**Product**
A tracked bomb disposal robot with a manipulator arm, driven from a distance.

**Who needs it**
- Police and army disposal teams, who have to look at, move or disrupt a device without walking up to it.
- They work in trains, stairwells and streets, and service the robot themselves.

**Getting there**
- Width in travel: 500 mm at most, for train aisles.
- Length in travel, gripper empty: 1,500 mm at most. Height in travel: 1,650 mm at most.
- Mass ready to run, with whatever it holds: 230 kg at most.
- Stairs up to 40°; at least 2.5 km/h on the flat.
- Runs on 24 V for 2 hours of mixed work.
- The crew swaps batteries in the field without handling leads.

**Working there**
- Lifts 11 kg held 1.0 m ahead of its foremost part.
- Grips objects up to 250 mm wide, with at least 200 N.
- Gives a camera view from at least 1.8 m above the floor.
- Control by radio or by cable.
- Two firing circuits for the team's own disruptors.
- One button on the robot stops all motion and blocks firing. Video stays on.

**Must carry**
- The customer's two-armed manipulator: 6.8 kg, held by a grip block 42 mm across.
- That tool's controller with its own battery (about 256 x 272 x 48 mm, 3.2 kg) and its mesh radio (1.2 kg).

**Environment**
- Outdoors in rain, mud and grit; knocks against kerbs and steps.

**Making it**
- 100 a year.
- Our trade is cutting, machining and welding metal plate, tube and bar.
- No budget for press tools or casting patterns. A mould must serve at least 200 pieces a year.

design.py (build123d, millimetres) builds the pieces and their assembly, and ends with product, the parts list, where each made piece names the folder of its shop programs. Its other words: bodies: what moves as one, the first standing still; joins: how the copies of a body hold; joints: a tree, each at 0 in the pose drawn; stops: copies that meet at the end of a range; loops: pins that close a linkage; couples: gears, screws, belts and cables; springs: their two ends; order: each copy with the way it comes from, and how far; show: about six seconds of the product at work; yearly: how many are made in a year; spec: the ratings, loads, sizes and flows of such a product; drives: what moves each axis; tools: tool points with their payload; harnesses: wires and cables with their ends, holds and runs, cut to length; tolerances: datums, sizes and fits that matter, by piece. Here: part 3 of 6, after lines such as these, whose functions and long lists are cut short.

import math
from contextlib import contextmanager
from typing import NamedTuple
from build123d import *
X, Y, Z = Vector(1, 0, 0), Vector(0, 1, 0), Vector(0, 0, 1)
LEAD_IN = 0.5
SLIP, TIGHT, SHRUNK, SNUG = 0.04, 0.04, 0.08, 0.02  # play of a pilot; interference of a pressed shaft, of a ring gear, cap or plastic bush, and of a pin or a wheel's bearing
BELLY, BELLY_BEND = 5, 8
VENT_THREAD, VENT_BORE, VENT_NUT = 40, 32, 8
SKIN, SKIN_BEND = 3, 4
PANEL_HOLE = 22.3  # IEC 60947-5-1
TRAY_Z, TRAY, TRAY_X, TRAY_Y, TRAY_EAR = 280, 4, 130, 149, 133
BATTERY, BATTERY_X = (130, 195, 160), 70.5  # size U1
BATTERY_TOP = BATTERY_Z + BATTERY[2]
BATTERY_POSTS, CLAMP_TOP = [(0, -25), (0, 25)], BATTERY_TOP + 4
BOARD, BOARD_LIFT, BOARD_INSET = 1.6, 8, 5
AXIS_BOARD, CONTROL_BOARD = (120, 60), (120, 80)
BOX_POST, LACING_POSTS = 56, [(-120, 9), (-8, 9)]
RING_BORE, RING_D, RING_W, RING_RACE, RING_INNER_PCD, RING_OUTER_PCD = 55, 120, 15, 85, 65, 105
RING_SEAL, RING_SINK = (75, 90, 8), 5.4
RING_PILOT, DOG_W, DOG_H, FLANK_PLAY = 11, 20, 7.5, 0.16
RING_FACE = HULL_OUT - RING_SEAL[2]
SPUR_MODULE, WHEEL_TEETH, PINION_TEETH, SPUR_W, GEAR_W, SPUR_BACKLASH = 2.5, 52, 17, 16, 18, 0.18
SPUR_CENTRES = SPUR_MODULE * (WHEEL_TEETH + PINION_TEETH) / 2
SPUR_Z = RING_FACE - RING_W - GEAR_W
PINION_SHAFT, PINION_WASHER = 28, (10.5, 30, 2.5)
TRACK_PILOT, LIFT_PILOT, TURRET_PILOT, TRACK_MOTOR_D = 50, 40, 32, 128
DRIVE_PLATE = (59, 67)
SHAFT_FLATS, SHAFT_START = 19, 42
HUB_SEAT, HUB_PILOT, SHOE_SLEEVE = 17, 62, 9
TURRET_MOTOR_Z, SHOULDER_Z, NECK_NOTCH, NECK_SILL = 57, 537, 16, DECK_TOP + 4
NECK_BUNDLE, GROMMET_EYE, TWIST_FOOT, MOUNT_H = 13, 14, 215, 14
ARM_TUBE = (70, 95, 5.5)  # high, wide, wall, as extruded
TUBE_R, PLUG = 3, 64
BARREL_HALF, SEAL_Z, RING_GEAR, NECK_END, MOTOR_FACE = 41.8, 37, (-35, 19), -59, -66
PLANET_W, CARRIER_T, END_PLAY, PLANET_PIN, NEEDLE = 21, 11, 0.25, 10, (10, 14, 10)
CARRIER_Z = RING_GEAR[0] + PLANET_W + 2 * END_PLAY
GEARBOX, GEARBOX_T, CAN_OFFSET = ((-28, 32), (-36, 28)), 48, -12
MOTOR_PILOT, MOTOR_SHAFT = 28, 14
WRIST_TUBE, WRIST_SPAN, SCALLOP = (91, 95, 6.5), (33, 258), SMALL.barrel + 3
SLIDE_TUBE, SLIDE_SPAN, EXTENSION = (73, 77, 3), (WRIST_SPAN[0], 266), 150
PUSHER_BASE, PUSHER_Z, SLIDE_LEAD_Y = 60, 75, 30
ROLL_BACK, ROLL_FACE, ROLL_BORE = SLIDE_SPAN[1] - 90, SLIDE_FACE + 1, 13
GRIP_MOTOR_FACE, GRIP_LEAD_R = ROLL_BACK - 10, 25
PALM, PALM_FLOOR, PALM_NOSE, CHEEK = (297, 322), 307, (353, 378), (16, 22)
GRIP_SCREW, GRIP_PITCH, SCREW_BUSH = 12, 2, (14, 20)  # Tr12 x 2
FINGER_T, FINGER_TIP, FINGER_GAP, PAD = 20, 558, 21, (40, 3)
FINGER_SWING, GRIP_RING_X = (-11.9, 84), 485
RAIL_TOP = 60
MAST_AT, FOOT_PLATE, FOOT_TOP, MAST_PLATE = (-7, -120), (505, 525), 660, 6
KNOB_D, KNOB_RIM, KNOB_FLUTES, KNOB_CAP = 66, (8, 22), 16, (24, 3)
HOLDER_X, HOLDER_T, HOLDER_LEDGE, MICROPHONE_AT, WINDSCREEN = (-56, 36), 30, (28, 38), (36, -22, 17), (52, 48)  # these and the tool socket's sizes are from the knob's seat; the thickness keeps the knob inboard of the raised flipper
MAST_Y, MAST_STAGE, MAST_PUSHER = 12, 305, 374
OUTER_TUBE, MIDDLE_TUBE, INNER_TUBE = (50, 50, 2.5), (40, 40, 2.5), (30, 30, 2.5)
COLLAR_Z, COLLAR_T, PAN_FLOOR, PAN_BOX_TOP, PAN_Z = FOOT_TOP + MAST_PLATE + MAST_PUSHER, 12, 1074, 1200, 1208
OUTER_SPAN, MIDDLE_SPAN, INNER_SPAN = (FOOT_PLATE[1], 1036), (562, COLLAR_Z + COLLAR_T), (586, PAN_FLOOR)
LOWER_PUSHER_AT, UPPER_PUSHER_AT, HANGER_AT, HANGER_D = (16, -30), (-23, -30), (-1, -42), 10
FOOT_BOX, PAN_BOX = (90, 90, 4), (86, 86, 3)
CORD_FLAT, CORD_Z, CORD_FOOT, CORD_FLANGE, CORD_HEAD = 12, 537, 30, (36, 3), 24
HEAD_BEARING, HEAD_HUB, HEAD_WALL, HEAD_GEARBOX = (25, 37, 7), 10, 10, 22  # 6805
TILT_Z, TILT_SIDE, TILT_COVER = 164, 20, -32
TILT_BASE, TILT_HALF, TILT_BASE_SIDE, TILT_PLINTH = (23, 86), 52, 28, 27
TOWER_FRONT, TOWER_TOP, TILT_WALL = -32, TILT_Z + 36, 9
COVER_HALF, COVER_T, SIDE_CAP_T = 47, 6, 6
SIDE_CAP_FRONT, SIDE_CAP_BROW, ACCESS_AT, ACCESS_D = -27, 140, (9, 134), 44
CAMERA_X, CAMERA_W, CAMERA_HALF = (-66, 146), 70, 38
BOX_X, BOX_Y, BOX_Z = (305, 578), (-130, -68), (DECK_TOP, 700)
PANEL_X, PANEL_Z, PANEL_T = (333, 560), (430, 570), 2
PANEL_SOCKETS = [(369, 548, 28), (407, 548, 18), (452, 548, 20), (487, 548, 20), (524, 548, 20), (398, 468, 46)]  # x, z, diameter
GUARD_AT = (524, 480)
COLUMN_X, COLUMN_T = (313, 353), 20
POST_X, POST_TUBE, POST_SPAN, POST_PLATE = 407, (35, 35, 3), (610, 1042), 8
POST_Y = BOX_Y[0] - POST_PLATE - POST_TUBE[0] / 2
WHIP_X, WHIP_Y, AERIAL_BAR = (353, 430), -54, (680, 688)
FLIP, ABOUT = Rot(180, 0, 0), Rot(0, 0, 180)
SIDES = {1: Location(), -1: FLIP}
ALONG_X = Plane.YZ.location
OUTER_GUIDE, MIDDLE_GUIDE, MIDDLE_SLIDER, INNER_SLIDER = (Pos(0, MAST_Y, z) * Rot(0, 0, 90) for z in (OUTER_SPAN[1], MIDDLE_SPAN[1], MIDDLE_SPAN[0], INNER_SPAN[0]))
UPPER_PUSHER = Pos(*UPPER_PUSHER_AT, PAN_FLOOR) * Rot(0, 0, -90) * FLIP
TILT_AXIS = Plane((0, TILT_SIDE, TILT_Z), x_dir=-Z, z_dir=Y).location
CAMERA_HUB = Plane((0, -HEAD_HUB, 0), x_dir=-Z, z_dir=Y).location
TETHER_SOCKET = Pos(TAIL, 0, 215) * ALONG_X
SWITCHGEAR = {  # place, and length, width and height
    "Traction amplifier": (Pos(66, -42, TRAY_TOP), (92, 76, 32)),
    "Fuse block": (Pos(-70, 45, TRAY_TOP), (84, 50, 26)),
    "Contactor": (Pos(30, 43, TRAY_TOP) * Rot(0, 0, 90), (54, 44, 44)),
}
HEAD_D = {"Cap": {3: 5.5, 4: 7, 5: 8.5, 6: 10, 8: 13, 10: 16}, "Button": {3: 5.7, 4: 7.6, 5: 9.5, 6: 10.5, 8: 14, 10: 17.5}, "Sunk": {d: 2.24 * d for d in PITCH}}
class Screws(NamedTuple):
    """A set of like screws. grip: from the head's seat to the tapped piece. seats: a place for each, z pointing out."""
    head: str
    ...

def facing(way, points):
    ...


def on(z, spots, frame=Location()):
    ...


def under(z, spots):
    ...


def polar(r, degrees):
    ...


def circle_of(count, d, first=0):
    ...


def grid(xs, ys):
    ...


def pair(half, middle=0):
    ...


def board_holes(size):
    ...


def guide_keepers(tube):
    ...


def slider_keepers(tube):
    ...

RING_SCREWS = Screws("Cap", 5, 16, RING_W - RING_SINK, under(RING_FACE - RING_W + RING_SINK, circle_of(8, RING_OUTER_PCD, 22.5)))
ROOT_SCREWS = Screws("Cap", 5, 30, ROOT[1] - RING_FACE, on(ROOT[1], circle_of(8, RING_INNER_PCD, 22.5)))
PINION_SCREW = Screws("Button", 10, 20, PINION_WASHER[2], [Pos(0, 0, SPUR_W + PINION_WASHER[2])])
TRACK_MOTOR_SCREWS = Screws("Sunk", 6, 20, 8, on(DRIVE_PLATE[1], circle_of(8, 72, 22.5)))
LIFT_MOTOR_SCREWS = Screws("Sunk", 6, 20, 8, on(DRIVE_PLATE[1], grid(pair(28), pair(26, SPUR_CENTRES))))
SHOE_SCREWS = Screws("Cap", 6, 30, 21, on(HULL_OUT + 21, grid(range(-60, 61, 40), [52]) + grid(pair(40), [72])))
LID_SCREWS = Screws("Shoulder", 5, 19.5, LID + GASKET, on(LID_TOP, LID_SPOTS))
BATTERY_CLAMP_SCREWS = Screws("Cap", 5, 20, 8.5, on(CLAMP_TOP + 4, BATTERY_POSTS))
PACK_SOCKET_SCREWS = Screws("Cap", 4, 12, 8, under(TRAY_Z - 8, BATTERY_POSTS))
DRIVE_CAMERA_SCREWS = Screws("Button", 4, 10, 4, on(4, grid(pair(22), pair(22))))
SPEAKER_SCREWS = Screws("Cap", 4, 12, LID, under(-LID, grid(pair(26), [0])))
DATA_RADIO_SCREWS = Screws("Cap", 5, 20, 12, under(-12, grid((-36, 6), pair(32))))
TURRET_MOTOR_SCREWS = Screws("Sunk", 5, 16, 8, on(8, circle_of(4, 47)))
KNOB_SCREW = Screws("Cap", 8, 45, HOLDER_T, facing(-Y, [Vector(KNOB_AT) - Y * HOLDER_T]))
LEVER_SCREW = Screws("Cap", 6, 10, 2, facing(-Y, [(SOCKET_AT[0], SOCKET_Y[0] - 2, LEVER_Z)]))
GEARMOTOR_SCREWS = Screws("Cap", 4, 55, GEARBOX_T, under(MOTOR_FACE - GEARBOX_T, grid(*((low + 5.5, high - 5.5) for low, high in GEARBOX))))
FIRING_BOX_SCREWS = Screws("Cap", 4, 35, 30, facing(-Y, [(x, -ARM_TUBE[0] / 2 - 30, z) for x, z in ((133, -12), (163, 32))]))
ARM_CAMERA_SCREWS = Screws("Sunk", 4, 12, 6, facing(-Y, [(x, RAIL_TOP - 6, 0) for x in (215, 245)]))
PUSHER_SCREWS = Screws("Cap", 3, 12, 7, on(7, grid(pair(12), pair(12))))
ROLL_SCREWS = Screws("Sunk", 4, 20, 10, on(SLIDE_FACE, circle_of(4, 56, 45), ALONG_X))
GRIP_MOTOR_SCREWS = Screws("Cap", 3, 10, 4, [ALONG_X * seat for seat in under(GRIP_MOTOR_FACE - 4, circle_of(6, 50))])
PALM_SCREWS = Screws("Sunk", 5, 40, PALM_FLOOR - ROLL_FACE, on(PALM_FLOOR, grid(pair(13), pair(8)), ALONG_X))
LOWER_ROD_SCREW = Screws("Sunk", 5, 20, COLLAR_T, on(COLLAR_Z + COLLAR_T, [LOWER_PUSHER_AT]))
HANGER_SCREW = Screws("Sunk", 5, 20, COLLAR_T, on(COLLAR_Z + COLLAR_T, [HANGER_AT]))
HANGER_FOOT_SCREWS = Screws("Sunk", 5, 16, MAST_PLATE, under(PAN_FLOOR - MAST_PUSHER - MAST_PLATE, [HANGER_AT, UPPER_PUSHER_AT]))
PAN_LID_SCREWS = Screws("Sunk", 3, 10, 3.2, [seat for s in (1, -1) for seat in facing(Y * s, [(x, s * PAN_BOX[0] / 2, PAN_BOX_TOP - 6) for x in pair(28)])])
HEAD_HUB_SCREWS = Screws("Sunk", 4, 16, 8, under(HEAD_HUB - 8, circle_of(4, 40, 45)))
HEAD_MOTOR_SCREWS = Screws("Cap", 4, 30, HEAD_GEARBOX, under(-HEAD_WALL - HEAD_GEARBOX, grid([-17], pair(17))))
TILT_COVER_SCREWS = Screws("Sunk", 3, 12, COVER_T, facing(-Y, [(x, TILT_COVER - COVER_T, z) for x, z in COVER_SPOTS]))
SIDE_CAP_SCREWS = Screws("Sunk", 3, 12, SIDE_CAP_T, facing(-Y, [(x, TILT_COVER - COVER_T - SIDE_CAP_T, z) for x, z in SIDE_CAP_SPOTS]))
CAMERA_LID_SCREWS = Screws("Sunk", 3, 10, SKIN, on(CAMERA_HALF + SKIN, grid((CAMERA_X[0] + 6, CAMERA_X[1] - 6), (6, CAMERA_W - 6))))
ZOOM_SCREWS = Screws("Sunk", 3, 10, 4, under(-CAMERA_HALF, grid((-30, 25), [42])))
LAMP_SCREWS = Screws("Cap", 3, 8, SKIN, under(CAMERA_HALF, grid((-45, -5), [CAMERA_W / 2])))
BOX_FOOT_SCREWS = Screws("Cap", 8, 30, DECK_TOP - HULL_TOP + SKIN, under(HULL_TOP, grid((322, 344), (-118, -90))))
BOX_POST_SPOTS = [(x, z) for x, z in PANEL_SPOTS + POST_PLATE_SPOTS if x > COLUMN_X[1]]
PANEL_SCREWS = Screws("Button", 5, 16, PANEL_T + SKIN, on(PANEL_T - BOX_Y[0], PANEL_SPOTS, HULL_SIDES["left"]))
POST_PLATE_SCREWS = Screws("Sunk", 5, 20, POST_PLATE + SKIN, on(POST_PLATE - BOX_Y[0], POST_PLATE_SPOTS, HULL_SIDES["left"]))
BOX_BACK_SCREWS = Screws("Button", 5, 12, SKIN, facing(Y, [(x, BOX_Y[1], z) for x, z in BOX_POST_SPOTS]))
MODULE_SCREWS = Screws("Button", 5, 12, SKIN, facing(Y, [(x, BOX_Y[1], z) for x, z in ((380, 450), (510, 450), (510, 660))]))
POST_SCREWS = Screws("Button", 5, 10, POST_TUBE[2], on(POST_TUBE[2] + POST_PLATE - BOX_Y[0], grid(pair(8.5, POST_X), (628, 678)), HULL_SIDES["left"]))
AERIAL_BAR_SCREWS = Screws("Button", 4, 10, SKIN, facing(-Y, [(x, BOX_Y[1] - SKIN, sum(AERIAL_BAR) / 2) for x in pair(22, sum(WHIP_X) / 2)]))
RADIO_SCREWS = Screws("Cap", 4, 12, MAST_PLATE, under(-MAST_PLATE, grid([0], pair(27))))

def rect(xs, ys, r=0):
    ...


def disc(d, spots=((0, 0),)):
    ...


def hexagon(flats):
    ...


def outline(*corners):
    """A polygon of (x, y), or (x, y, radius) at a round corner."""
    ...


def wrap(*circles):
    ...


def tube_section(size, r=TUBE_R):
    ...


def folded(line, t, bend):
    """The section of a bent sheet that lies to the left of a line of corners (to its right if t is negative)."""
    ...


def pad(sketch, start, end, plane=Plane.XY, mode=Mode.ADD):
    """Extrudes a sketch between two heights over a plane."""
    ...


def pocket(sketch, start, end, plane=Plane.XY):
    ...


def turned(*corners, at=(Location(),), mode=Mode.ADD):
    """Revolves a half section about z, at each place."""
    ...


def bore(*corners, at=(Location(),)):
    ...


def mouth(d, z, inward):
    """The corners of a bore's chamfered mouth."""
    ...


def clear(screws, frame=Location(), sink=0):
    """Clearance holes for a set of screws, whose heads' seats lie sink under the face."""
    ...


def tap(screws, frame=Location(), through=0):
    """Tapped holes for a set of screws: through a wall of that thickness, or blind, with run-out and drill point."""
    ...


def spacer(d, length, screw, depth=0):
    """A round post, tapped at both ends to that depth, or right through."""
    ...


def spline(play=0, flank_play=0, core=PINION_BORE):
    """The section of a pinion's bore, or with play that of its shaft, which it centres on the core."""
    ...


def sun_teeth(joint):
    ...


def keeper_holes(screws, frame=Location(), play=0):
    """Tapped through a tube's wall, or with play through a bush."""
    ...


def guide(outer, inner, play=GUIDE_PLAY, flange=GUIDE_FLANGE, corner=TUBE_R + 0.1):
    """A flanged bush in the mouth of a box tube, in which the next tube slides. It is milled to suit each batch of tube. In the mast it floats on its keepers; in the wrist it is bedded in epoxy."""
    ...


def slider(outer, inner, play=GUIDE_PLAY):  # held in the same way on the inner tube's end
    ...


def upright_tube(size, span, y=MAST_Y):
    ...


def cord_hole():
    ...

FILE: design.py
def make_outer_mast_tube():
    with BuildPart() as part:
        upright_tube(OUTER_TUBE, OUTER_SPAN)
        keeper_holes(guide_keepers(OUTER_TUBE), OUTER_GUIDE)
        cord_hole()
    return part.part


def make_middle_mast_tube():
    with BuildPart() as part:
        upright_tube(MIDDLE_TUBE, MIDDLE_SPAN)
        keeper_holes(guide_keepers(MIDDLE_TUBE), MIDDLE_GUIDE)
        keeper_holes(slider_keepers(MIDDLE_TUBE), MIDDLE_SLIDER)
    return part.part


def make_inner_mast_tube():
    with BuildPart() as part:
        upright_tube(INNER_TUBE, INNER_SPAN)
        keeper_holes(slider_keepers(INNER_TUBE), INNER_SLIDER)
    return part.part


def make_outer_mast_guide():
    return guide(OUTER_TUBE, MIDDLE_TUBE)


def make_middle_mast_guide():
    return guide(MIDDLE_TUBE, INNER_TUBE)


def make_middle_mast_slider():
    return slider(OUTER_TUBE, MIDDLE_TUBE)


def make_inner_mast_slider():
    return slider(MIDDLE_TUBE, INNER_TUBE)


def make_mast_collar():
    """Welded round the middle tube's top. The lower actuator pushes on its shelf, and the hanger of the upper one hangs from it."""
    half = MIDDLE_TUBE[0] / 2 + 0.15
    with BuildPart() as part:
        shape = outline((-27, MAST_Y + 27, 4), (-27, -14, 3), (-9, -14, 6), (-9, -50, 6), (27, -50, 12), (27, MAST_Y + 27, 4))
        pad(shape - rect(pair(half), pair(half, MAST_Y), TUBE_R), COLLAR_Z, COLLAR_Z + COLLAR_T)
        clear(LOWER_ROD_SCREW)
        clear(HANGER_SCREW)
    return part.part


def make_hanger_rod():
    with BuildPart() as part:
        pad(disc(HANGER_D, [HANGER_AT]), PAN_FLOOR - MAST_PUSHER, COLLAR_Z)
        tap(HANGER_SCREW)
        tap(HANGER_FOOT_SCREWS)
    return part.part


def make_hanger_foot():
    top = PAN_FLOOR - MAST_PUSHER
    with BuildPart() as part:
        pad(wrap((*HANGER_AT, 7.2), (*UPPER_PUSHER_AT, 10)), top - MAST_PLATE, top)
        clear(HANGER_FOOT_SCREWS)
    return part.part


def make_pan_floor():
    with BuildPart() as part:
        pad(rect(pair(47), pair(47), 4), PAN_FLOOR, PAN_FLOOR + MAST_PLATE)
        pocket(disc(PANEL_HOLE, [(0, MAST_Y)]) + disc(12, [LOWER_PUSHER_AT]), PAN_FLOOR, PAN_FLOOR + MAST_PLATE)  # for the cord, and for a driver and the actuator's lead
        tap(PUSHER_SCREWS, UPPER_PUSHER, through=MAST_PLATE)
    return part.part


def make_pan_box():
    with BuildPart() as part:
        upright_tube(PAN_BOX, (PAN_FLOOR + MAST_PLATE, PAN_BOX_TOP), 0)
        clear(PAN_LID_SCREWS)
    return part.part


# ---------------------------------------------------------------- camera head


def head_seat(frame):
    """The bearing seat of a pan or tilt hub, and the tapped holes of its gearmotor behind the wall."""
    _, d, w = HEAD_BEARING
    bore(*mouth(d, 0, -1), (d, -w), (d - 4, -w), (d - 4, -HEAD_WALL), at=[frame])
    tap(HEAD_MOTOR_SCREWS, frame, through=HEAD_WALL)


def make_pan_lid():
    spigot = PAN_BOX[0] / 2 - PAN_BOX[2] - 0.2
    with BuildPart() as part:
        pad(rect(pair(47), pair(47), 4), PAN_BOX_TOP, PAN_Z)
        pad(rect(pair(spigot), pair(spigot), 3), PAN_BOX_TOP - 11, PAN_BOX_TOP)
        pocket(rect(pair(50), pair(27)), PAN_BOX_TOP - 11, PAN_Z - HEAD_WALL)
        head_seat(Pos(0, 0, PAN_Z))
        tap(PAN_LID_SCREWS)
    return part.part


HUB_CLIP = -HEAD_WALL - HEAD_GEARBOX
HUB_END, HUB_DRIVE, HUB_FLAT, HUB_BORE = HUB_CLIP - 3.5, 20, 9, 13


def make_head_hub():  # hollow for the leads, with a flat for the gearmotor and a DIN 471 groove behind it
    seat, w, shaft = HEAD_BEARING[0], HEAD_BEARING[2], HUB_DRIVE - SLIP
    with BuildPart() as part:
        turned((HUB_BORE, HUB_END), (shaft, HUB_END, LEAD_IN), (shaft, HUB_CLIP - 1.3), (19, HUB_CLIP - 1.3), (19, HUB_CLIP), (shaft, HUB_CLIP), (shaft, -w - 1),
               (seat, -w - 1, LEAD_IN), (seat, 0), (28, 0), (28, HEAD_HUB - 8), (52, HEAD_HUB - 8, LEAD_IN), (52, HEAD_HUB, LEAD_IN), (HUB_BORE, HEAD_HUB))
        pocket(rect((HUB_FLAT, HUB_DRIVE), pair(HUB_DRIVE)), HUB_END, -HEAD_WALL)
        clear(HEAD_HUB_SCREWS)
    return part.part

def make_tilt_housing():
    """A wide base on a plinth, and a tower that is set back from it beside the camera."""
    (low, high), half, inner, front = TILT_BASE, TILT_HALF, COVER_HALF - 10, TOWER_FRONT + TILT_WALL
    side = outline((-TILT_PLINTH, HEAD_HUB), (TILT_PLINTH, HEAD_HUB), (TILT_PLINTH, low, 7), (half, low, 2), (half, TOWER_TOP, 4), (TOWER_FRONT, TOWER_TOP, 4),
                   (TOWER_FRONT, high, 7), (-half, high, 2), (-half, low, 2), (-TILT_PLINTH, low, 7))
    room = outline((-inner, low + 6, 9), (inner, low + 6, 9), (inner, TOWER_TOP - 6, 9), (front, TOWER_TOP - 6, 9), (front, high - 6, 4), (-inner, high - 6, 9))
    with BuildPart() as part:
        pad(side, -TILT_BASE_SIDE, -TILT_COVER, Plane.XZ)
        pocket(rect(pair(half), (high + 10, TOWER_TOP)), -TILT_BASE_SIDE, -TILT_SIDE, Plane.XZ)
        pocket(room, HEAD_WALL - TILT_SIDE, -TILT_COVER, Plane.XZ)
        pocket(disc(HUB_BORE), HEAD_HUB, low + 6)
        head_seat(TILT_AXIS)
        tap(HEAD_HUB_SCREWS)
        tap(TILT_COVER_SCREWS)
    return part.part


def make_tilt_cover():
    with BuildPart() as part:
        pad(rect(pair(COVER_HALF), (TILT_BASE[0], TOWER_TOP), 3) - disc(ACCESS_D, [ACCESS_AT]), -TILT_COVER, COVER_T - TILT_COVER, Plane.XZ)
        clear(TILT_COVER_SCREWS)
        tap(SIDE_CAP_SCREWS, through=COVER_T)
    return part.part


def make_tilt_side_cap():
    """The raised cover over the opening through which the camera's lead is dressed."""
    low, seat = TILT_BASE[0], COVER_T - TILT_COVER
    with BuildPart() as part:
        pad(outline((SIDE_CAP_FRONT, low, 3), (COVER_HALF, low, 3), (COVER_HALF, TOWER_TOP, 3), (-COVER_HALF, TOWER_TOP, 3), (-COVER_HALF, SIDE_CAP_BROW, 3), (SIDE_CAP_FRONT, SIDE_CAP_BROW, 3)),
            seat, seat + SIDE_CAP_T, Plane.XZ)
        clear(SIDE_CAP_SCREWS)
    return part.part


LENS = Plane((CAMERA_X[0], 40, 0), x_dir=Y, z_dir=X).location


def make_camera_case():
    with BuildPart() as part:
        pad(rect(CAMERA_X, (0, CAMERA_W), 3), *pair(CAMERA_HALF))
        pocket(rect((CAMERA_X[0] + 8, CAMERA_X[1] - 8), (8, CAMERA_W - 4), 12), 4 - CAMERA_HALF, CAMERA_HALF)
        bore((44.2, 0), (44.2, 3), (38, 3), (38, 12), at=[LENS])
        bore((HUB_BORE, HEAD_HUB), (HUB_BORE, HEAD_HUB + 8), at=[CAMERA_HUB])
        tap(HEAD_HUB_SCREWS, CAMERA_HUB, through=8)
        tap(CAMERA_LID_SCREWS)
        clear(ZOOM_SCREWS)
    return part.part


LAMP_LEAD_X = 14


def make_camera_lid():
    with BuildPart() as part:
        pad(rect(CAMERA_X, (0, CAMERA_W), 3) - disc(14, [(LAMP_LEAD_X, CAMERA_W / 2)]), CAMERA_HALF, CAMERA_HALF + SKIN)
        clear(CAMERA_LID_SCREWS)
        clear(LAMP_SCREWS)
    return part.part


# ---------------------------------------------------------------- rear box and radio post

BOX_SEAM = SKIN + 0.3  # the seams are filled with a sealant that isn't drawn
BOX_FACE_LINE = [(BOX_X[0], BOX_Y[1] - BOX_SEAM), (BOX_X[0], BOX_Y[0]), (BOX_X[1], BOX_Y[0]), (BOX_X[1], BOX_Y[1] - BOX_SEAM)]
BOX_BACK_LINE = [(BOX_Y[0], BOX_Z[0]), (BOX_Y[1], BOX_Z[0]), (BOX_Y[1], BOX_Z[1]), (BOX_Y[0], BOX_Z[1])]
BOX_INLET = (BOX_X[1], -100, 640)


def socket_holes():
    return Sketch() + [disc(d + 1, [(x, z)]) for x, z, d in PANEL_SOCKETS] + rect(pair(14, GUARD_AT[0]), pair(26, GUARD_AT[1]), 3)


def make_box_face():
    with BuildPart() as part:
        pad(folded(BOX_FACE_LINE, SKIN, SKIN_BEND), *BOX_Z)
        pad(rect((BOX_Y[0] - 10, BOX_Y[1] - BOX_SEAM), (BOX_Z[0] + BOX_SEAM, BOX_Z[1] - BOX_SEAM), SKIN_BEND), *BOX_X, Plane.YZ, Mode.INTERSECT)
        pocket(socket_holes(), -BOX_Y[0] - SKIN, -BOX_Y[0], Plane.XZ)
        pocket(disc(20, [BOX_INLET[1:]]), BOX_X[1] - SKIN, BOX_X[1], Plane.YZ)
        clear(PANEL_SCREWS)
        clear(POST_PLATE_SCREWS)
    return part.part


def make_box_back():
    with BuildPart() as part:
        pad(folded(BOX_BACK_LINE, SKIN, SKIN_BEND), *BOX_X, Plane.YZ)
        for screws in (BOX_FOOT_SCREWS, BOX_BACK_SCREWS, MODULE_SCREWS, AERIAL_BAR_SCREWS):
            clear(screws)
    return part.part


def make_aerial_bar():  # carries the data radio's audio and video whips behind the box
    with BuildPart() as part:
        pad(rect((WHIP_X[0] - 14, WHIP_X[1] + 14), (BOX_Y[1], WHIP_Y + 12), 3) - disc(AERIAL_STUD.d, grid(WHIP_X, [WHIP_Y])), *AERIAL_BAR)
        tap(AERIAL_BAR_SCREWS)
    return part.part


def make_box_column():  # takes the radio post's load down to the deck
    front, back, foot = BOX_Y[0] + SKIN, BOX_Y[1] - SKIN - SKIN_BEND, BOX_Z[0] + SKIN
    with BuildPart() as part:
        pad(outline((front, foot), (back, foot), (back, foot + 30, 6), (front + COLUMN_T, foot + 60, 20), (front + COLUMN_T, BOX_Z[1] - 8), (front, BOX_Z[1] - 8)), *COLUMN_X, Plane.YZ)
        for screws in (BOX_FOOT_SCREWS, PANEL_SCREWS, POST_PLATE_SCREWS):
            tap(screws)
    return part.part


def make_box_post():
    return spacer(12, BOX_POST, 5, 12)


def make_connector_panel():
    with BuildPart() as part:
        pad(rect(PANEL_X, PANEL_Z, 3) - socket_holes(), -BOX_Y[0], PANEL_T - BOX_Y[0], Plane.XZ)
        clear(PANEL_SCREWS)
    return part.part


def make_post_plate():
    with BuildPart() as part:
        pad(rect((BOX_X[0], 470), (608, 697), 4), -BOX_Y[0], POST_PLATE - BOX_Y[0], Plane.XZ)
        clear(POST_PLATE_SCREWS)
        tap(POST_SCREWS, through=POST_PLATE)
    return part.part


def make_radio_post():
    with BuildPart() as part:
        pad(Pos(POST_X, POST_Y) * tube_section(POST_TUBE), *POST_SPAN)
        clear(POST_SCREWS, sink=POST_TUBE[0])
    return part.part


def make_radio_seat():
    with BuildPart() as part:
        pad(rect(pair(22), pair(34), 4) - disc(22), -MAST_PLATE, 0)
        clear(RADIO_SCREWS)
    return part.part


# ---------------------------------------------------------------- boards


def bare_board(size):
    with BuildPart() as part:
        pad(rect(pair(size[0] / 2), pair(size[1] / 2)) - disc(3.2, board_holes(size)), 0, BOARD)
    return part.part


def make_axis_board():
    return bare_board(AXIS_BOARD)


def make_small_axis_board():
    return bare_board(AXIS_BOARD)


def make_control_board():
    return bare_board(CONTROL_BOARD)


# ---------------------------------------------------------------- standard parts


def screw(head, d, length):
    wide, high = HEAD_D[head][d], {"Cap": d, "Button": 0.55 * d, "Sunk": 0}[head]
    top = {"Cap": [(d, 0), (wide, 0), (wide, high, d / 10)], "Button": [(d, 0), (wide, 0), (0.92 * wide, 0.4 * high), (0.8 * d, high)], "Sunk": [(d, (d - wide) / 2), (wide, 0)]}[head]
    with BuildPart() as part:
        turned((0, -length), (d, -length, d / 10), *top, (0, high))
        pocket(hexagon((0.8 if head == "Cap" else 0.6) * d), high - 0.4 * d, high)
    return part.part


def set_screw(d, length):
    with BuildPart() as part:
        turned((0, -length), (d, -length, d / 10), (d, 0), (0, 0))
        pocket(hexagon(d / 2), -d / 2, 0)
    return part.part


def make_lid_screw():  # lightly tightened; its shoulder stops on the hull, and so sets the gasket's squeeze
    with BuildPart() as part:
        turned((0, -LID_SCREWS.length), (5, -LID_SCREWS.length, LEAD_IN), (5, -LID_SCREWS.grip), (6, -LID_SCREWS.grip), (6, 0), (10, 0), (10, 4.5, LEAD_IN), (0, 4.5))
        pocket(hexagon(3), 2, 4.5)
    return part.part


def dowel(d, length, over=0):
    with BuildPart() as part:
        turned((0, 0), (d + over, 0, d / 10), (d + over, length, d / 10), (0, length))
    return part.part


def sleeve(inside, outside, width):
    with BuildPart() as part:
        turned((inside, 0), (outside, 0), (outside, width), (inside, width))
    return part.part


def inner_ring(size):
    d, outside, width = size
    return sleeve(d, d + 0.3 * (outside - d), width)


def outer_ring(size):
    """With the balls and the seals, which lie a little below its faces."""
    d, outside, width = size
    seal, land = d + 0.3 * (outside - d) + 0.1, outside - 0.3 * (outside - d)
    with BuildPart() as part:
        turned((seal, 0.4), (land, 0.4), (land, 0), (outside, 0), (outside, width), (land, width), (land, width - 0.4), (seal, width - 0.4))
    return part.part


def lip_seal(d, outside, width):
    with BuildPart() as part:
        turned((d, 1.5), (d + 2, 1.5), (d + 3, width - 1.5), (outside - 3, width - 1.5), (outside - 3, 0.5), (outside, 0.5), (outside, width), (d + 1.5, width), (d, 2.5))
    return part.part


def roller_race(gap):
    return (RING_RACE + gap, 0), (RING_RACE + gap, 3.3), (RING_RACE + gap + 8.4, RING_W / 2), (RING_RACE + gap, RING_W - 3.3), (RING_RACE + gap, RING_W)


def make_roller_ring_outer():
    with BuildPart() as part:
        turned(*roller_race(0.05), (RING_D, RING_W, LEAD_IN), (RING_D, 0, LEAD_IN))
        clear(RING_SCREWS, Pos(0, 0, RING_W - RING_FACE), sink=RING_SINK)
    return part.part


def make_roller_ring_inner():
    with BuildPart() as part:
        turned(*roller_race(-0.05), (RING_BORE, RING_W, LEAD_IN), (RING_BORE, 0, LEAD_IN))
        tap(ROOT_SCREWS, Pos(0, 0, RING_W - RING_FACE), through=RING_W)
    return part.part


def spring_pin(d, length):
    with BuildPart() as part:
        turned((0.6 * d, 0), (d, 0, d / 10), (d, length, d / 10), (0.6 * d, length))
        pocket(rect((0, d), pair(0.06 * d)), 0, length)
    return part.part


def circlip(inside, outside, thickness):
    with BuildPart() as part:
        pad(disc(outside) - disc(inside) - rect((0, outside), pair(2)), 0, thickness)
    return part.part


HUB_CIRCLIP_T = 1.2  # ring thickness
HUB_CIRCLIP_LUG = 4  # height of the lugs, across the ring
HUB_CIRCLIP_B = 2.6  # ring's width opposite the gap
HUB_CIRCLIP_HOLE = 2  # plier holes
HUB_CIRCLIP_WIDE = 4  # width of a lug, along the ring
HUB_CIRCLIP_GROOVE = 19  # groove diameter
HUB_CIRCLIP_GAP = 3.6  # gap between the lugs, fitted


def make_hub_circlip():
    inner = HUB_CIRCLIP_GROOVE / 2  # it sits on the groove's floor
    across = HUB_CIRCLIP_GAP / 2 + HUB_CIRCLIP_WIDE / 2  # from the middle to a plier hole
    with BuildPart() as ring:
        with BuildSketch() as flat:
            with Locations((0, 0.2 * HUB_CIRCLIP_B)):
                Circle(inner + 0.8 * HUB_CIRCLIP_B)  # off centre: the ring thins towards its lugs
            with Locations((-across, -0.6 * inner), (across, -0.6 * inner)):
                Rectangle(HUB_CIRCLIP_WIDE, inner + HUB_CIRCLIP_LUG, align=(Align.CENTER, Align.MAX))
            Circle(inner + HUB_CIRCLIP_LUG, mode=Mode.INTERSECT)
            Circle(inner, mode=Mode.SUBTRACT)
            Rectangle(HUB_CIRCLIP_GAP, inner + 2 * HUB_CIRCLIP_LUG, align=(Align.CENTER, Align.MAX), mode=Mode.SUBTRACT)
            fillet(flat.vertices(), 0.15 * HUB_CIRCLIP_B)
            down = math.sqrt((inner + HUB_CIRCLIP_LUG - HUB_CIRCLIP_HOLE) ** 2 - across**2)
            with Locations((-across, -down), (across, -down)):
                Circle(HUB_CIRCLIP_HOLE / 2, mode=Mode.SUBTRACT)  # for the pliers
        extrude(amount=HUB_CIRCLIP_T)
    return ring.part


def make_tension_nut():  # ISO 7044; its flange bridges the flipper plate's slot
    with BuildPart() as part:
        turned((10, 0), (21.8, 0), (21.8, 1.5), (14, 3), (14, 11.4), (10, 11.4))
        pad(hexagon(15) - disc(10), 0, 9.7)
    return part.part


def make_pole_nut():
    with BuildPart() as part:
        pad(hexagon(10) - disc(6), 0, 5.2)
    return part.part


def make_shoe_sleeve():
    with BuildPart() as part:
        turned((6.4, 0), (14, 0), (14, 1), (SHOE_SLEEVE + SHRUNK, 1), (SHOE_SLEEVE + SHRUNK, SHOE_SCREWS.grip), (6.4, SHOE_SCREWS.grip))
    return part.part


def make_standoff():
    with BuildPart() as part:
        pad(hexagon(5.5), 0, BOARD_LIFT)
        pad(disc(3), -TRAY, 0)
        pocket(disc(3), 2, BOARD_LIFT)
    return part.part


def make_tie_mount():
    with BuildPart() as part:
        pad(rect(pair(8), pair(8), 2), 0, 1.5)
        pad(rect(pair(5), pair(3)), 1.5, MOUNT_H)
        pocket(rect(pair(3), pair(3)), MOUNT_H - 4, MOUNT_H - 2)
    return part.part


SLIDE_SOCKET = Pos(SLIDE_SPAN[1] + 3, SLIDE_LEAD_Y, WRIST_TUBE[1] / 2)


def make_slide_socket():
    with BuildPart() as part:
        pad(rect(pair(3), pair(4.5)), -6, 0)
        turned((0, 0), (7.6, 0), (7.6, 9, LEAD_IN), (0, 9))
    return part.part


def make_star_knob():
    back, face = KNOB_RIM
    with BuildPart() as part:
        turned((0, -KNOB_SCREW.length), (8, -KNOB_SCREW.length), (8, 0), (24, 0), (24, back), (KNOB_D, back, 2), (KNOB_D, face, 3), (KNOB_CAP[0], face), (KNOB_CAP[0], face - KNOB_CAP[1]), (0, face - KNOB_CAP[1]))
        pocket(Sketch() + [Rot(0, 0, 360 * k / KNOB_FLUTES) * wrap((KNOB_D / 2 - 7, 0, 2), (KNOB_D / 2 + 3, 0, 3)) for k in range(KNOB_FLUTES)], back, face)
    return part.part


def make_knob_cap():
    d, t = KNOB_CAP
    with BuildPart() as part:
        turned((0, KNOB_RIM[1] - t), (d, KNOB_RIM[1] - t), (d, KNOB_RIM[1] + 1, LEAD_IN), (0, KNOB_RIM[1] + 1))
    return part.part


def make_clamp_lever():
    with BuildPart() as part:
        turned((0, -LEVER_SCREW.length), (6, -LEVER_SCREW.length), (6, 0), (13, 0), (13, 6), (19, 6), (19, 20, 1), (0, 20))
        pad(wrap((0, 0, 8.5), (26, 0, 7)), 10, 15)
        pocket(hexagon(4), 17, 20)
    return part.part


# ---------------------------------------------------------------- motors and actuators


def make_track_gearmotor():  # planetary gearbox, flat brushless motor and brake
    face = DRIVE_PLATE[0]
    with BuildPart() as part:
        turned((0, -66), (96, -66, 2), (96, -51), (TRACK_MOTOR_D, -51, 3), (TRACK_MOTOR_D, -4, 3), (94, -4), (94, face, 1),
               (TRACK_PILOT, face), (TRACK_PILOT, face + 6, LEAD_IN), (34.1, face + 6), (34.1, 30), (0, 30))
        tap(TRACK_MOTOR_SCREWS)
    return part.part


def make_track_gearmotor_output():
    with BuildPart() as part:
        pad(disc(34), 30.1, DRIVE_PLATE[1] + 2)
        pocket(hexagon(SHAFT_FLATS + 0.2), SHAFT_START, DRIVE_PLATE[1] + 2)  # the shaft floats in it
    return part.part


LIFT_CAN_TOP, LIFT_CAN_Z = 250, 28


def make_lift_gearmotor():  # gearbox, axle tube and upright motor
    face = DRIVE_PLATE[0]
    with BuildPart() as part:
        pad(rect(pair(40), (SPUR_CENTRES - 38, 150), 10), -3, face)
        turned((0, -66), (LIFT_PILOT, -66, LEAD_IN), (LIFT_PILOT, face + 6, LEAD_IN), (0, face + 6), at=[Pos(0, SPUR_CENTRES)])
        turned((0, 150), (60, 150), (60, 226), (54, 226), (54, LIFT_CAN_TOP, 2), (0, LIFT_CAN_TOP), at=facing(Y, [(0, 0, LIFT_CAN_Z)]))
        pocket(disc(PINION_SHAFT + 0.1, [(0, SPUR_CENTRES)]), -66, face + 6)
        tap(LIFT_MOTOR_SCREWS)
    return part.part


TURRET_MOTOR_LENGTH, TURRET_PINION = 96, Pos(0, 0, SPUR_Z - TURRET_MOTOR_Z)
LIFT_PINIONS = {s: side * Pos(0, 0, SPUR_Z) for s, side in SIDES.items()}


def splined_shaft(start, shoulder, pinions):
    """Each end is a little shorter than its pinion, which a washer and a screw draw against the shoulder."""
    with BuildPart() as part:
        pad(disc(PINION_SHAFT), start, shoulder)
        for seat in pinions:
            pad(spline(SLIP, FLANK_PLAY), 0, SPUR_W - 0.5, Plane(seat))
            tap(PINION_SCREW, seat)
    return part.part


def make_lift_gearmotor_shaft():
    return splined_shaft(*pair(SPUR_Z), LIFT_PINIONS.values())


def make_turret_gearmotor():  # planetary head, worm box and motor
    with BuildPart() as part:
        turned((0, -TURRET_MOTOR_LENGTH), (56, -TURRET_MOTOR_LENGTH, 2), (56, 0, 1), (TURRET_PILOT, 0), (TURRET_PILOT, 6, LEAD_IN), (PINION_SHAFT + 0.1, 6), (PINION_SHAFT + 0.1, -25), (0, -25))
        turned((0, 0), (44, 0), (44, 135, 2), (0, 135), at=facing(Vector(*polar(1, 95)), [(0, 0, 23 - TURRET_MOTOR_LENGTH)]))
        tap(TURRET_MOTOR_SCREWS)
    return part.part


def make_turret_gearmotor_shaft():
    return splined_shaft(-24.9, TURRET_PINION.position.Z, [TURRET_PINION])


CAN_END = {"Shoulder": 152, "Elbow": 140, "Wrist": 120}
CAN_Z, GEARBOX_BOSS = MOTOR_FACE - GEARBOX_T / 2, MOTOR_FACE - GEARBOX_T - 3


def pitch_gearmotor(end):
    """Hypoid box, planetary head, motor, and brake with potentiometer. The pinion ends short of the output shaft, on a crown wheel of 50, and the screws pass outside both."""
    face = GEARBOX[0][1]
    with BuildPart() as part:
        pad(rect(*GEARBOX, 5), MOTOR_FACE - GEARBOX_T, MOTOR_FACE)
        pad(disc(MOTOR_PILOT), MOTOR_FACE, MOTOR_FACE + 4)
        pad(disc(22), GEARBOX_BOSS, MOTOR_FACE)
        pocket(hexagon(6), GEARBOX_BOSS, GEARBOX_BOSS + 2)
        turned((0, face), (42, face), (42, face + 4), (46, face + 4, 1), (46, face + 28), (44, face + 28), (44, end - 30), (46, end - 30), (46, end - 22), (40, end - 22), (40, end, 2), (0, end),
               at=facing(X, [(0, CAN_OFFSET, CAN_Z)]))
        pocket(disc(MOTOR_SHAFT + 0.1), MOTOR_FACE - 36, MOTOR_FACE + 4)
        clear(GEARMOTOR_SCREWS)
    return part.part


def pinion_shaft(joint):  # the gearmotor's shaft ends in the first sun
    with BuildPart() as part:
        pad(disc(MOTOR_SHAFT), MOTOR_FACE - 35.9, RING_GEAR[0])
        pad(sun_teeth(joint), RING_GEAR[0], CARRIER_Z - END_PLAY)
    return part.part


PUSHER_CAN_Z, PUSHER_CAN_END = 42, 66


def pusher(length, stroke):
    """The foot, gear head and tube of a screw actuator."""
    with BuildPart() as part:
        pad(rect(pair(16), pair(16), 3), 0, PUSHER_SCREWS.grip)
        turned((0, 6), (26, 6), (26, 58, 1), (22, 58), (22, length - 6, 1), (12.1, length - 6), (12.1, 34 + stroke), (18.1, 34 + stroke), (18.1, 20), (0, 20))
        pad(disc(16, [(0, PUSHER_CAN_Z)]), 10, 20, Plane.YZ)
        clear(PUSHER_SCREWS)
    return part.part


def rod_screw(length):
    return Screws("Sunk", 5, 10, 0, [Pos(0, 0, length)])


def pusher_rod(length):
    with BuildPart() as part:
        turned((0, 20), (18, 20), (18, 34), (12, 34), (12, length), (0, length))
        tap(rod_screw(length))
    return part.part


def pusher_motor():
    with BuildPart() as part:
        turned((0, 20), (30, 20, 1), (30, PUSHER_CAN_END, 2), (0, PUSHER_CAN_END), at=facing(X, [(0, 0, PUSHER_CAN_Z)]))
    return part.part


ROLL_LEADS = Pos(ROLL_BACK + 16, 27, 28)


def make_roll_actuator():  # its slip ring lies in its rear end
    face = SLIDE_SPAN[1]
    with BuildPart() as part:
        turned((22.1, ROLL_BACK), (66, ROLL_BACK, 1), (66, face, 1), (42.1, face), (42.1, face - 24), (22.1, face - 24), at=[ALONG_X])
        pad(rect((18, 32), (18, 33), 3), ROLL_BACK + 2, ROLL_LEADS.position.X, Plane.YZ)
        tap(ROLL_SCREWS)
    return part.part


def make_roll_actuator_output():  # a hollow shaft, with a flange for the palm and one for the grip's motor
    front, back = SLIDE_SPAN[1] - 23.9, ROLL_BACK - 0.5
    with BuildPart() as part:
        turned((ROLL_BORE, GRIP_MOTOR_FACE), (58, GRIP_MOTOR_FACE), (58, back), (22, back), (22, front), (42, front), (42, ROLL_FACE), (ROLL_BORE, ROLL_FACE), at=[ALONG_X])
        tap(PALM_SCREWS)
        tap(GRIP_MOTOR_SCREWS)
    return part.part


GRIP_TERMINALS = GRIP_MOTOR_FACE - 50


def make_grip_gearmotor():  # it turns with the palm
    face = GRIP_MOTOR_FACE
    with BuildPart() as part:
        turned((0, face - 108), (42, face - 108, 1), (42, face - 4), (58, face - 4), (58, face), (GRIP_SCREW + 0.1, face), (GRIP_SCREW + 0.1, face - 16), (0, face - 16), at=[ALONG_X])
        pocket(rect(pair(6), (21.5, 40)), face - 4, face, Plane.YZ)
        pad(rect(pair(6), (18, GRIP_LEAD_R + 3), 1), GRIP_TERMINALS - 12, GRIP_TERMINALS, Plane.YZ)
        clear(GRIP_MOTOR_SCREWS)
    return part.part


GRIP_THREAD = (PALM[0] + 4, PALM_NOSE[0] - 0.5)


def make_grip_gearmotor_shaft():
    with BuildPart() as part:
        turned((0, GRIP_MOTOR_FACE - 15.9), (GRIP_SCREW, GRIP_MOTOR_FACE - 15.9), (GRIP_SCREW, GRIP_THREAD[1], 1), (0, GRIP_THREAD[1]), at=[ALONG_X])
    return part.part


def head_gearmotor(end, can):
    with BuildPart() as part:
        pad(rect((-22, end), pair(22), 4) - disc(28.1), -HEAD_WALL - HEAD_GEARBOX, -HEAD_WALL)
        turned((0, 0), (21, 0), (21, 48, 1), (0, 48), at=can)
        clear(HEAD_MOTOR_SCREWS)
    return part.part


PAN_CAN = facing(-Z, [(27, 0, -HEAD_WALL - HEAD_GEARBOX)])
TILT_CAN = facing(X, [(24, 10, -HEAD_WALL - HEAD_GEARBOX / 2)])


def head_gearmotor_output():
    with BuildPart() as part:
        pad(disc(28) - (disc(HUB_DRIVE) - rect((HUB_FLAT + 0.02, HUB_DRIVE), pair(HUB_DRIVE))), -HEAD_WALL - HEAD_GEARBOX, -HEAD_WALL - 0.5)
    return part.part


# ---------------------------------------------------------------- other bought units

BATTERY_POLE_Y, LUG_T = 70, 2


def make_battery():
    a, b, h = BATTERY
    with BuildPart() as part:
        pad(rect(pair(a / 2), pair(b / 2), 6), 0, h)
        turned((0, h), (16, h), (16, h + 5), (6, h + 5), (6, h + 16), (0, h + 16), at=on(0, grid([0], pair(BATTERY_POLE_Y))))
        pad(rect(pair(54), (h - 10, h + 32), 8) - rect(pair(47), (h, h + 25), 5), *pair(8), Plane.YZ)  # its handle
    return part.part


MAIN_FUSE, FUSE_BAR, FUSE_STUD = Pos(BATTERY_X, BATTERY_POLE_Y, BATTERY_TOP + 5) * ABOUT, 3, (31, 0, 14)


def make_main_fuse():  # on the battery's plus pole, so that no lead is unfused
    x, _, top = FUSE_STUD
    with BuildPart() as part:
        pad(wrap((0, 0, 9), (x, 0, 9)) - disc(6.4), 0, FUSE_BAR)
        pad(rect(pair(11, x), pair(11), 2), 0, top)
        pad(disc(6, [(x, 0)]), top, top + 11)
    return part.part


def power_studs(places):
    turned((0, 0), (13, 0), (13, 5), (6, 5), (6, 16), (0, 16), at=places)


PACK_FACE, PACK_PIN, PACK_PINS, PACK_STUDS = CLAMP_TOP + 30, (8, 20), grid(pair(10), [0]), grid(pair(32), [0])
PLUG_STUDS, SOCKET_STUDS = on(CLAMP_TOP + 8, PACK_STUDS), under(TRAY_Z - 12, PACK_STUDS)


def make_pack_plug():
    with BuildPart() as part:
        pad(wrap(*[(*p, 8) for p in BATTERY_POSTS]), CLAMP_TOP, CLAMP_TOP + 4)
        pad(rect(pair(42), pair(10), 4), CLAMP_TOP, CLAMP_TOP + 8)
        pad(rect(pair(20), pair(10), 4), CLAMP_TOP, PACK_FACE)
        turned((0, 0), (PACK_PIN[0], 0), (*PACK_PIN, 2), (0, PACK_PIN[1]), at=on(PACK_FACE, PACK_PINS))
        power_studs(PLUG_STUDS)
        clear(BATTERY_CLAMP_SCREWS)
    return part.part


def make_pack_socket():  # its contacts float, and find the plug's pins as the pack is raised
    with BuildPart() as part:
        pad(disc(16, BATTERY_POSTS), TRAY_Z - 4, TRAY_Z)
        pad(wrap(*[(*p, 8) for p in BATTERY_POSTS]), TRAY_Z - 8, TRAY_Z - 4)
        pad(rect(pair(42), pair(10), 4), TRAY_Z - 12, TRAY_Z - 4)
        pad(rect(pair(20), pair(10), 4), PACK_FACE + 1, TRAY_Z - 4)
        bore((PACK_PIN[0] + 4, 1), (PACK_PIN[0], 3), (PACK_PIN[0], PACK_PIN[1] + 2), at=on(PACK_FACE, PACK_PINS))
        power_studs(SOCKET_STUDS)
        clear(PACK_SOCKET_SCREWS)
    return part.part


STUDS = {"Traction amplifier": [(-36, -24), (-6, 24)], "Fuse block": [*grid([32], pair(14)), (-32, 0)], "Contactor": grid(pair(16), [0])}


def switchgear(name):  # a case with two lugs and its M6 studs
    a, b, h = SWITCHGEAR[name][1]
    with BuildPart() as part:
        pad(rect(pair(a / 2 + 13), pair(9), 3) - disc(4.5, grid(pair(a / 2 + 7), [0])), 0, 4)
        pad(rect(pair(a / 2), pair(b / 2), 4), 0, h)
        power_studs(on(h, STUDS[name]))
    return part.part


def make_stop_button():
    with BuildPart() as part:
        turned((0, -22), (22, -22), (22, 0), (29.5, 0), (29.5, 11), (18, 11), (18, 20), (40, 20), (40, 36, 5), (0, 36))
    return part.part


def make_isolator_key():
    with BuildPart() as part:
        turned((0, -22), (22, -22), (22, 0), (34, 0), (34, 8, 1), (0, 8))
        pad(rect(pair(20), pair(4), 2), 8, 26)
    return part.part


def make_arming_key():
    with BuildPart() as part:
        turned((0, -22), (22, -22), (22, 0), (29.5, 0), (29.5, 11, 1), (0, 11))
        pad(rect(pair(10), (9, 36), 6) - disc(5, [(0, 30)]), *pair(1.2), Plane.YZ)
    return part.part


TETHER_FACE, TETHER_PLUG = 9, 44
TETHER_CORD, TETHER_COIL, TETHER_TURNS = 5, 15, 30
TETHER_WAY = [(643, 0, 89), (884, 0, 12)]


def make_tether_plug():
    with BuildPart() as part:
        turned((0, 0), (16, 0), (16, TETHER_FACE), (24, TETHER_FACE), (24, 28, 2), (14, 28), (9, TETHER_PLUG), (0, TETHER_PLUG))
    return part.part


def make_tether_lead():  # its first stretch, as far as the floor
    start, steps = (TETHER_SOCKET * Pos(0, 0, TETHER_PLUG)).position, 8 * TETHER_TURNS
    spine = Edge.make_three_point_arc(start + Vector(24, 0, -6), *TETHER_WAY)
    coil = [Plane(spine @ (k / steps), x_dir=Y, z_dir=spine % (k / steps)).from_local_coords(polar(TETHER_COIL / 2, 90 + 45 * k)) for k in range(1, steps + 1)]
    path = Edge.make_spline([start, start + X * 6, start + X * 15, *coil], tangents=[X, coil[-1] - coil[-2]])
    with BuildPart() as part:
        sweep(Plane(start, z_dir=X) * disc(TETHER_CORD), Wire([path.trim(k / TETHER_TURNS, (k + 1) / TETHER_TURNS) for k in range(TETHER_TURNS)]))
    return part.part


def panel_fitting(head, hollow=0, depth=22):
    with BuildPart() as part:
        turned((0, -depth), (22, -depth), (22, 0), (28, 0), (28, head, 1), (0, head))
        if hollow:
            pocket(disc(hollow), 0, head)
    return part.part


def make_vent():  # its hood opens downward
    with BuildPart() as part:
        turned((VENT_BORE, -BELLY - VENT_NUT), (VENT_THREAD, -BELLY - VENT_NUT), (VENT_THREAD, 0), (54, 0), (54, 26, 3), (0, 26), (0, 23), (VENT_BORE, 23))
        pocket(rect(pair(VENT_BORE / 2), (-VENT_THREAD, 0)), 3, 23)
    return part.part


ISOLATOR_DEPTH, CONTACTS_DEPTH, HOLDER_DEPTH = 36, 47, 48


def switch_back(half, depth, studs=()):
    with BuildPart() as part:
        pad(rect(pair(half), pair(16), 4), -depth, -BELLY)
        pocket(disc(22), -24, -BELLY)
        if studs:
            power_studs(under(-depth, studs))
    return part.part


def make_drive_camera():
    with BuildPart() as part:
        pad(rect(pair(29), pair(29), 6), 0, 4)
        turned((0, -34), (35, -34), (35, 9), (26, 9), (22, 6), (0, 6))
        clear(DRIVE_CAMERA_SCREWS)
    return part.part


def make_speaker():
    with BuildPart() as part:
        pad(rect(pair(36), pair(22), 4), 0, 100)
        pad(disc(26, [(16, 0)]), 100, 126)
        pocket(Sketch() + [rect(pair(14), pair(2, z), 1.5) for z in range(22, 86, 9)], -36, -34, Plane.YZ)
        tap(SPEAKER_SCREWS)
    return part.part


def make_speaker_cap():
    with BuildPart() as part:
        turned((0, 126), (22, 126), (22, 140), (18, 140), (18, 156, 2), (0, 156), at=[Pos(16, 0)])
    return part.part


AERIAL_STUD = Screws("Cap", 8, 8, 0, [Location()])
DATA_AERIAL = Pos(40, 33, 136)
WHIPS = [Pos(x, WHIP_Y, AERIAL_BAR[1]) for x in WHIP_X]


def make_data_radio():
    with BuildPart() as part:
        pad(rect(pair(48), pair(44), 5), 0, 130)
        pad(rect(pair(50), pair(46), 6), 130, 136)
        turned((0, 136), (7, 136), (7, 138, 1), (0, 138), at=on(0, grid((-36, 20), pair(38))))  # the screws of its lid
        turned((0, 0), (16, 0), (16, 4, 1), (9, 4), (9, 7, 1), (0, 7), at=facing(-Y, [(0, -44, 62)]))  # its breather
        tap(DATA_RADIO_SCREWS)
        tap(AERIAL_STUD, DATA_AERIAL)
    return part.part

def whip(*corners):
    with BuildPart() as part:
        turned((0, -8), (8, -8), (8, 0), *corners)
    return part.part


def make_firing_box():
    low = -ARM_TUBE[0] / 2
    with BuildPart() as part:
        pad(rect((125, 200), (-20, 40), 4), -low, 30 - low, Plane.XZ)
        turned((0, 0), (11, 0), (11, 9, 1), (0, 9), at=facing(-Y, [(x, low - 30, z) for x, z in grid((150, 175), (-4, 24))]))
        clear(FIRING_BOX_SCREWS)
    return part.part


ARM_CAMERA_X, ARM_CAMERA_Y = (200, 256), RAIL_TOP + 24


def make_arm_camera():
    with BuildPart() as part:
        pad(rect(pair(24, ARM_CAMERA_Y), pair(24), 4), *ARM_CAMERA_X, Plane.YZ)
        tap(ARM_CAMERA_SCREWS)
    return part.part


def make_arm_camera_hood():
    with BuildPart() as part:
        turned((0, 0), (40, 0), (40, 12), (47, 12), (47, 42, 1), (40, 42), (36, 34), (0, 34), at=facing(X, [(ARM_CAMERA_X[1], ARM_CAMERA_Y, 0)]))
    return part.part


MICROPHONE_END = -58


def make_microphone():
    with BuildPart() as part:
        pad(disc(10), MICROPHONE_END, WINDSCREEN[1] / 2, Plane.YZ)
    return part.part


def make_windscreen():
    d, length = WINDSCREEN
    with BuildPart() as part:
        pad(disc(d), 4, 4 + length, Plane.YZ)
        fillet(part.edges().filter_by(GeomType.CIRCLE), 20)
        pocket(disc(10), 0, length / 2, Plane.YZ)
    return part.part


ZOOM_BACK = 40


def make_zoom_camera():
    with BuildPart() as part:
        pad(rect((CAMERA_X[0] + 22, ZOOM_BACK), (22, 62), 3), 4 - CAMERA_HALF, 20)
        turned((0, 10), (34, 10), (34, 23), (0, 23), at=[LENS])
        tap(ZOOM_SCREWS)
    return part.part


def make_camera_window():
    with BuildPart() as part:
        pad(disc(44), 0, 3)
    return part.part


def make_lamp():
    foot = CAMERA_HALF + SKIN
    with BuildPart() as part:
        pad(rect((-55, 24), pair(10, CAMERA_W / 2), 3), foot, foot + 10)
        turned((0, -68), (34, -68), (36, -72), (42, -72), (42, 26, 4), (0, 26), at=facing(X, [(0, CAMERA_W / 2, foot + 25)]))
        bore((13, -68), (6, -63), at=facing(X, [(0, CAMERA_W / 2 + y, foot + 25 + z) for y, z in circle_of(3, 17, 90)]))  # its three reflectors
        tap(LAMP_SCREWS)
    return part.part


CORD_SPAN, CORD_SOCKET = (556, PAN_FLOOR - 8), PAN_FLOOR + 20


def make_cord_foot():
    with BuildPart() as part:
        turned((0, FOOT_PLATE[0]), (CORD_FOOT, FOOT_PLATE[0]), (CORD_FOOT, CORD_SPAN[0], 1), (0, CORD_SPAN[0]))
        pad(rect(*2 * [pair(CORD_FLANGE[0] / 2)], 6), FOOT_PLATE[0], FOOT_PLATE[0] + CORD_FLANGE[1])
        pocket(rect(pair(20), (CORD_FLAT, 20)), FOOT_PLATE[1] + 2, CORD_SPAN[0])
    return part.part


def make_cord_head():  # a panel socket that passes the foot plate and the inner tube, whose bore keys its square shoulder
    with BuildPart() as part:
        pad(rect(*2 * [pair(CORD_HEAD / 2)], 6), CORD_SPAN[1], PAN_FLOOR)
        turned((0, PAN_FLOOR), (22, PAN_FLOOR), (22, CORD_SOCKET, LEAD_IN), (0, CORD_SOCKET))
    return part.part


def make_accessory_controller():  # with its own battery
    top = BOX_Z[1] - SKIN - 1
    with BuildPart() as part:
        shape = outline((354, 424), (542, 424), (542, 580), (570, 580), (570, top), (314, top), (314, 580), (354, 580)) - disc(16, BOX_POST_SPOTS)
        pad(shape, -BOX_Y[1] + SKIN + SKIN_BEND, -BOX_Y[0] - SKIN - SKIN_BEND, Plane.XZ)
        pocket(rect((BOX_X[0], 354), BOX_Z), -BOX_Y[0] - SKIN - COLUMN_T - 1, -BOX_Y[0], Plane.XZ)
        pad(rect((366, 530), (436, 590), 4) + rect((490, 530), (580, 675), 4), -BOX_Y[1] + SKIN, -BOX_Y[1] + SKIN + SKIN_BEND, Plane.XZ)
        tap(MODULE_SCREWS)
    return part.part


SOCKET_FACE = BOX_Y[0] - 10


def make_panel_sockets():
    back = -BOX_Y[0] - SKIN - SKIN_BEND
    with BuildPart() as part:
        pad(outline((354, 440), (495, 440), (495, 530), (540, 530), (540, 565), (354, 565)), back, back + 2, Plane.XZ)
        for x, z, d in PANEL_SOCKETS:
            pad(disc(d, [(x, z)]), back, -SOCKET_FACE, Plane.XZ)
            pocket(disc(0.72 * d, [(x, z)]), -SOCKET_FACE - 4, -SOCKET_FACE, Plane.XZ)
            pocket(Pos(x, z) * disc(0.12 * d, circle_of(4, 0.36 * d)), -SOCKET_FACE - 9, -SOCKET_FACE, Plane.XZ)
    return part.part


def make_switch_guard():
    with BuildPart() as part:
        pad(rect(pair(13, GUARD_AT[0]), pair(25, GUARD_AT[1]), 3), -BOX_Y[0] - SKIN - SKIN_BEND, -SOCKET_FACE, Plane.XZ)
        pocket(rect(pair(8, GUARD_AT[0]), pair(19, GUARD_AT[1]), 2), -SOCKET_FACE - 5, -SOCKET_FACE, Plane.XZ)
        pad(rect(pair(3, GUARD_AT[0]), pair(7, GUARD_AT[1] - 6), 2), -SOCKET_FACE - 5, -SOCKET_FACE - 1, Plane.XZ)  # its toggle
    return part.part


def make_angled_plug():
    with BuildPart() as part:
        turned((0, -4), (14.4, -4), (14.4, 0), (26, 0), (26, 32, 3), (0, 32))
        turned((0, 0), (24, 0), (24, 30), (14, 48), (0, 48), at=facing(X, [(0, 0, 18)]))
    return part.part


def make_mesh_radio():
    with BuildPart() as part:
        pad(rect((-28, 92), pair(32), 3), 0, 96)
        pad(Sketch() + [rect(pair(2.5, x), pair(38)) for x in range(-22, 90, 12)], 2, 94)
        tap(RADIO_SCREWS)
    return part.part


def make_radio_aerials():
    top, knuckle = 96, 132
    with BuildPart() as part:
        pad(rect((-22, 84), pair(26), 4), top, top + 2)
        for x, y, lean, length in ((-12, -18, 17, 135), (40, -18, 45, 160), (32, 18, -36, 110), (74, 18, 14, 105)):
            pad(disc(12, [(x, y)]), top, knuckle + 4)
            turned((0, 0), (10, 0), (6, length), (0, length), at=[Pos(x, y, knuckle) * Rot(0, lean, 0)])
        pad(disc(56, [(4, top + 28)]), *pair(7), Plane.XZ)
    return part.part


# The folded two-armed accessory, on the hand's frame
ACCESSORY_ARM = Pos(684, 22) * Rot(0, 0, -68)  # x runs from the elbows to the shoulders
ACCESSORY_UPPER_Z, ACCESSORY_FORE_Z = 64, 106  # the middles of the two links of each arm, from the middle of the body
ACCESSORY_ELBOW_X, ACCESSORY_SHOULDER_X, ACCESSORY_LINK = -94, 72, (-66, 43)
ACCESSORY_UPPER_HALF, ACCESSORY_FORE_HALF, ACCESSORY_FORE_W, ACCESSORY_NOSE = 22, 17, 46, 14
ACCESSORY_PIVOT, ACCESSORY_SHAFT = 24, 14


def make_accessory_grip():
    window = rect((524, 556), pair(14), 5)
    with BuildPart() as part:
        shape = disc(64, [(GRIP_RING_X, 0)]) + rect((GRIP_RING_X + 20, 596), pair(FINGER_GAP), 2)
        pad(shape - disc(40, [(GRIP_RING_X, 0)]) - window, *pair(14))
        for side in pair(1):  # flanges that embrace the fingers, so that it can't swing out between them
            pad(rect((FINGER_TIP - PAD[0] - 2, FINGER_TIP), pair(FINGER_GAP + 8), 2) - window, side * (FINGER_T / 2 + 0.3), side * 14)
    return part.part


def make_accessory_body():
    """The trunk, the chest that carries both shoulders, and the camera head."""
    chest = ACCESSORY_UPPER_Z - ACCESSORY_UPPER_HALF
    with BuildPart() as part:
        pad(outline((596, 42, 5), (596, -58, 5), (640, -61, 20), (668, -42, 20), (690, -20, 12), (690, 36, 8)), *pair(chest - 2))
        chamfer([edge for face in part.faces().filter_by(Axis.Z) for edge in face.edges()], 3)
        pad(outline((668, 22), (762, 18), (762, 52), (700, 65, 12), (668, 65, 8)), *pair(34))
        pad(ACCESSORY_ARM * wrap((10, -4, 20), (ACCESSORY_SHOULDER_X, 0, 24)), *pair(chest - 6))
        pad(ACCESSORY_ARM * disc(40, [(ACCESSORY_SHOULDER_X, 0)]), *pair(chest))
        pad(ACCESSORY_ARM * disc(ACCESSORY_PIVOT, [(ACCESSORY_SHOULDER_X, 0)]), *pair(ACCESSORY_UPPER_Z + ACCESSORY_UPPER_HALF + 2))
    return part.part


def make_accessory_eyes():
    with BuildPart() as part:
        pad(rect((16, 54), pair(35), 16), 762, 782, Plane.YZ)
        pocket(disc(26, grid([35], pair(17))), 776, 782, Plane.YZ)
    return part.part
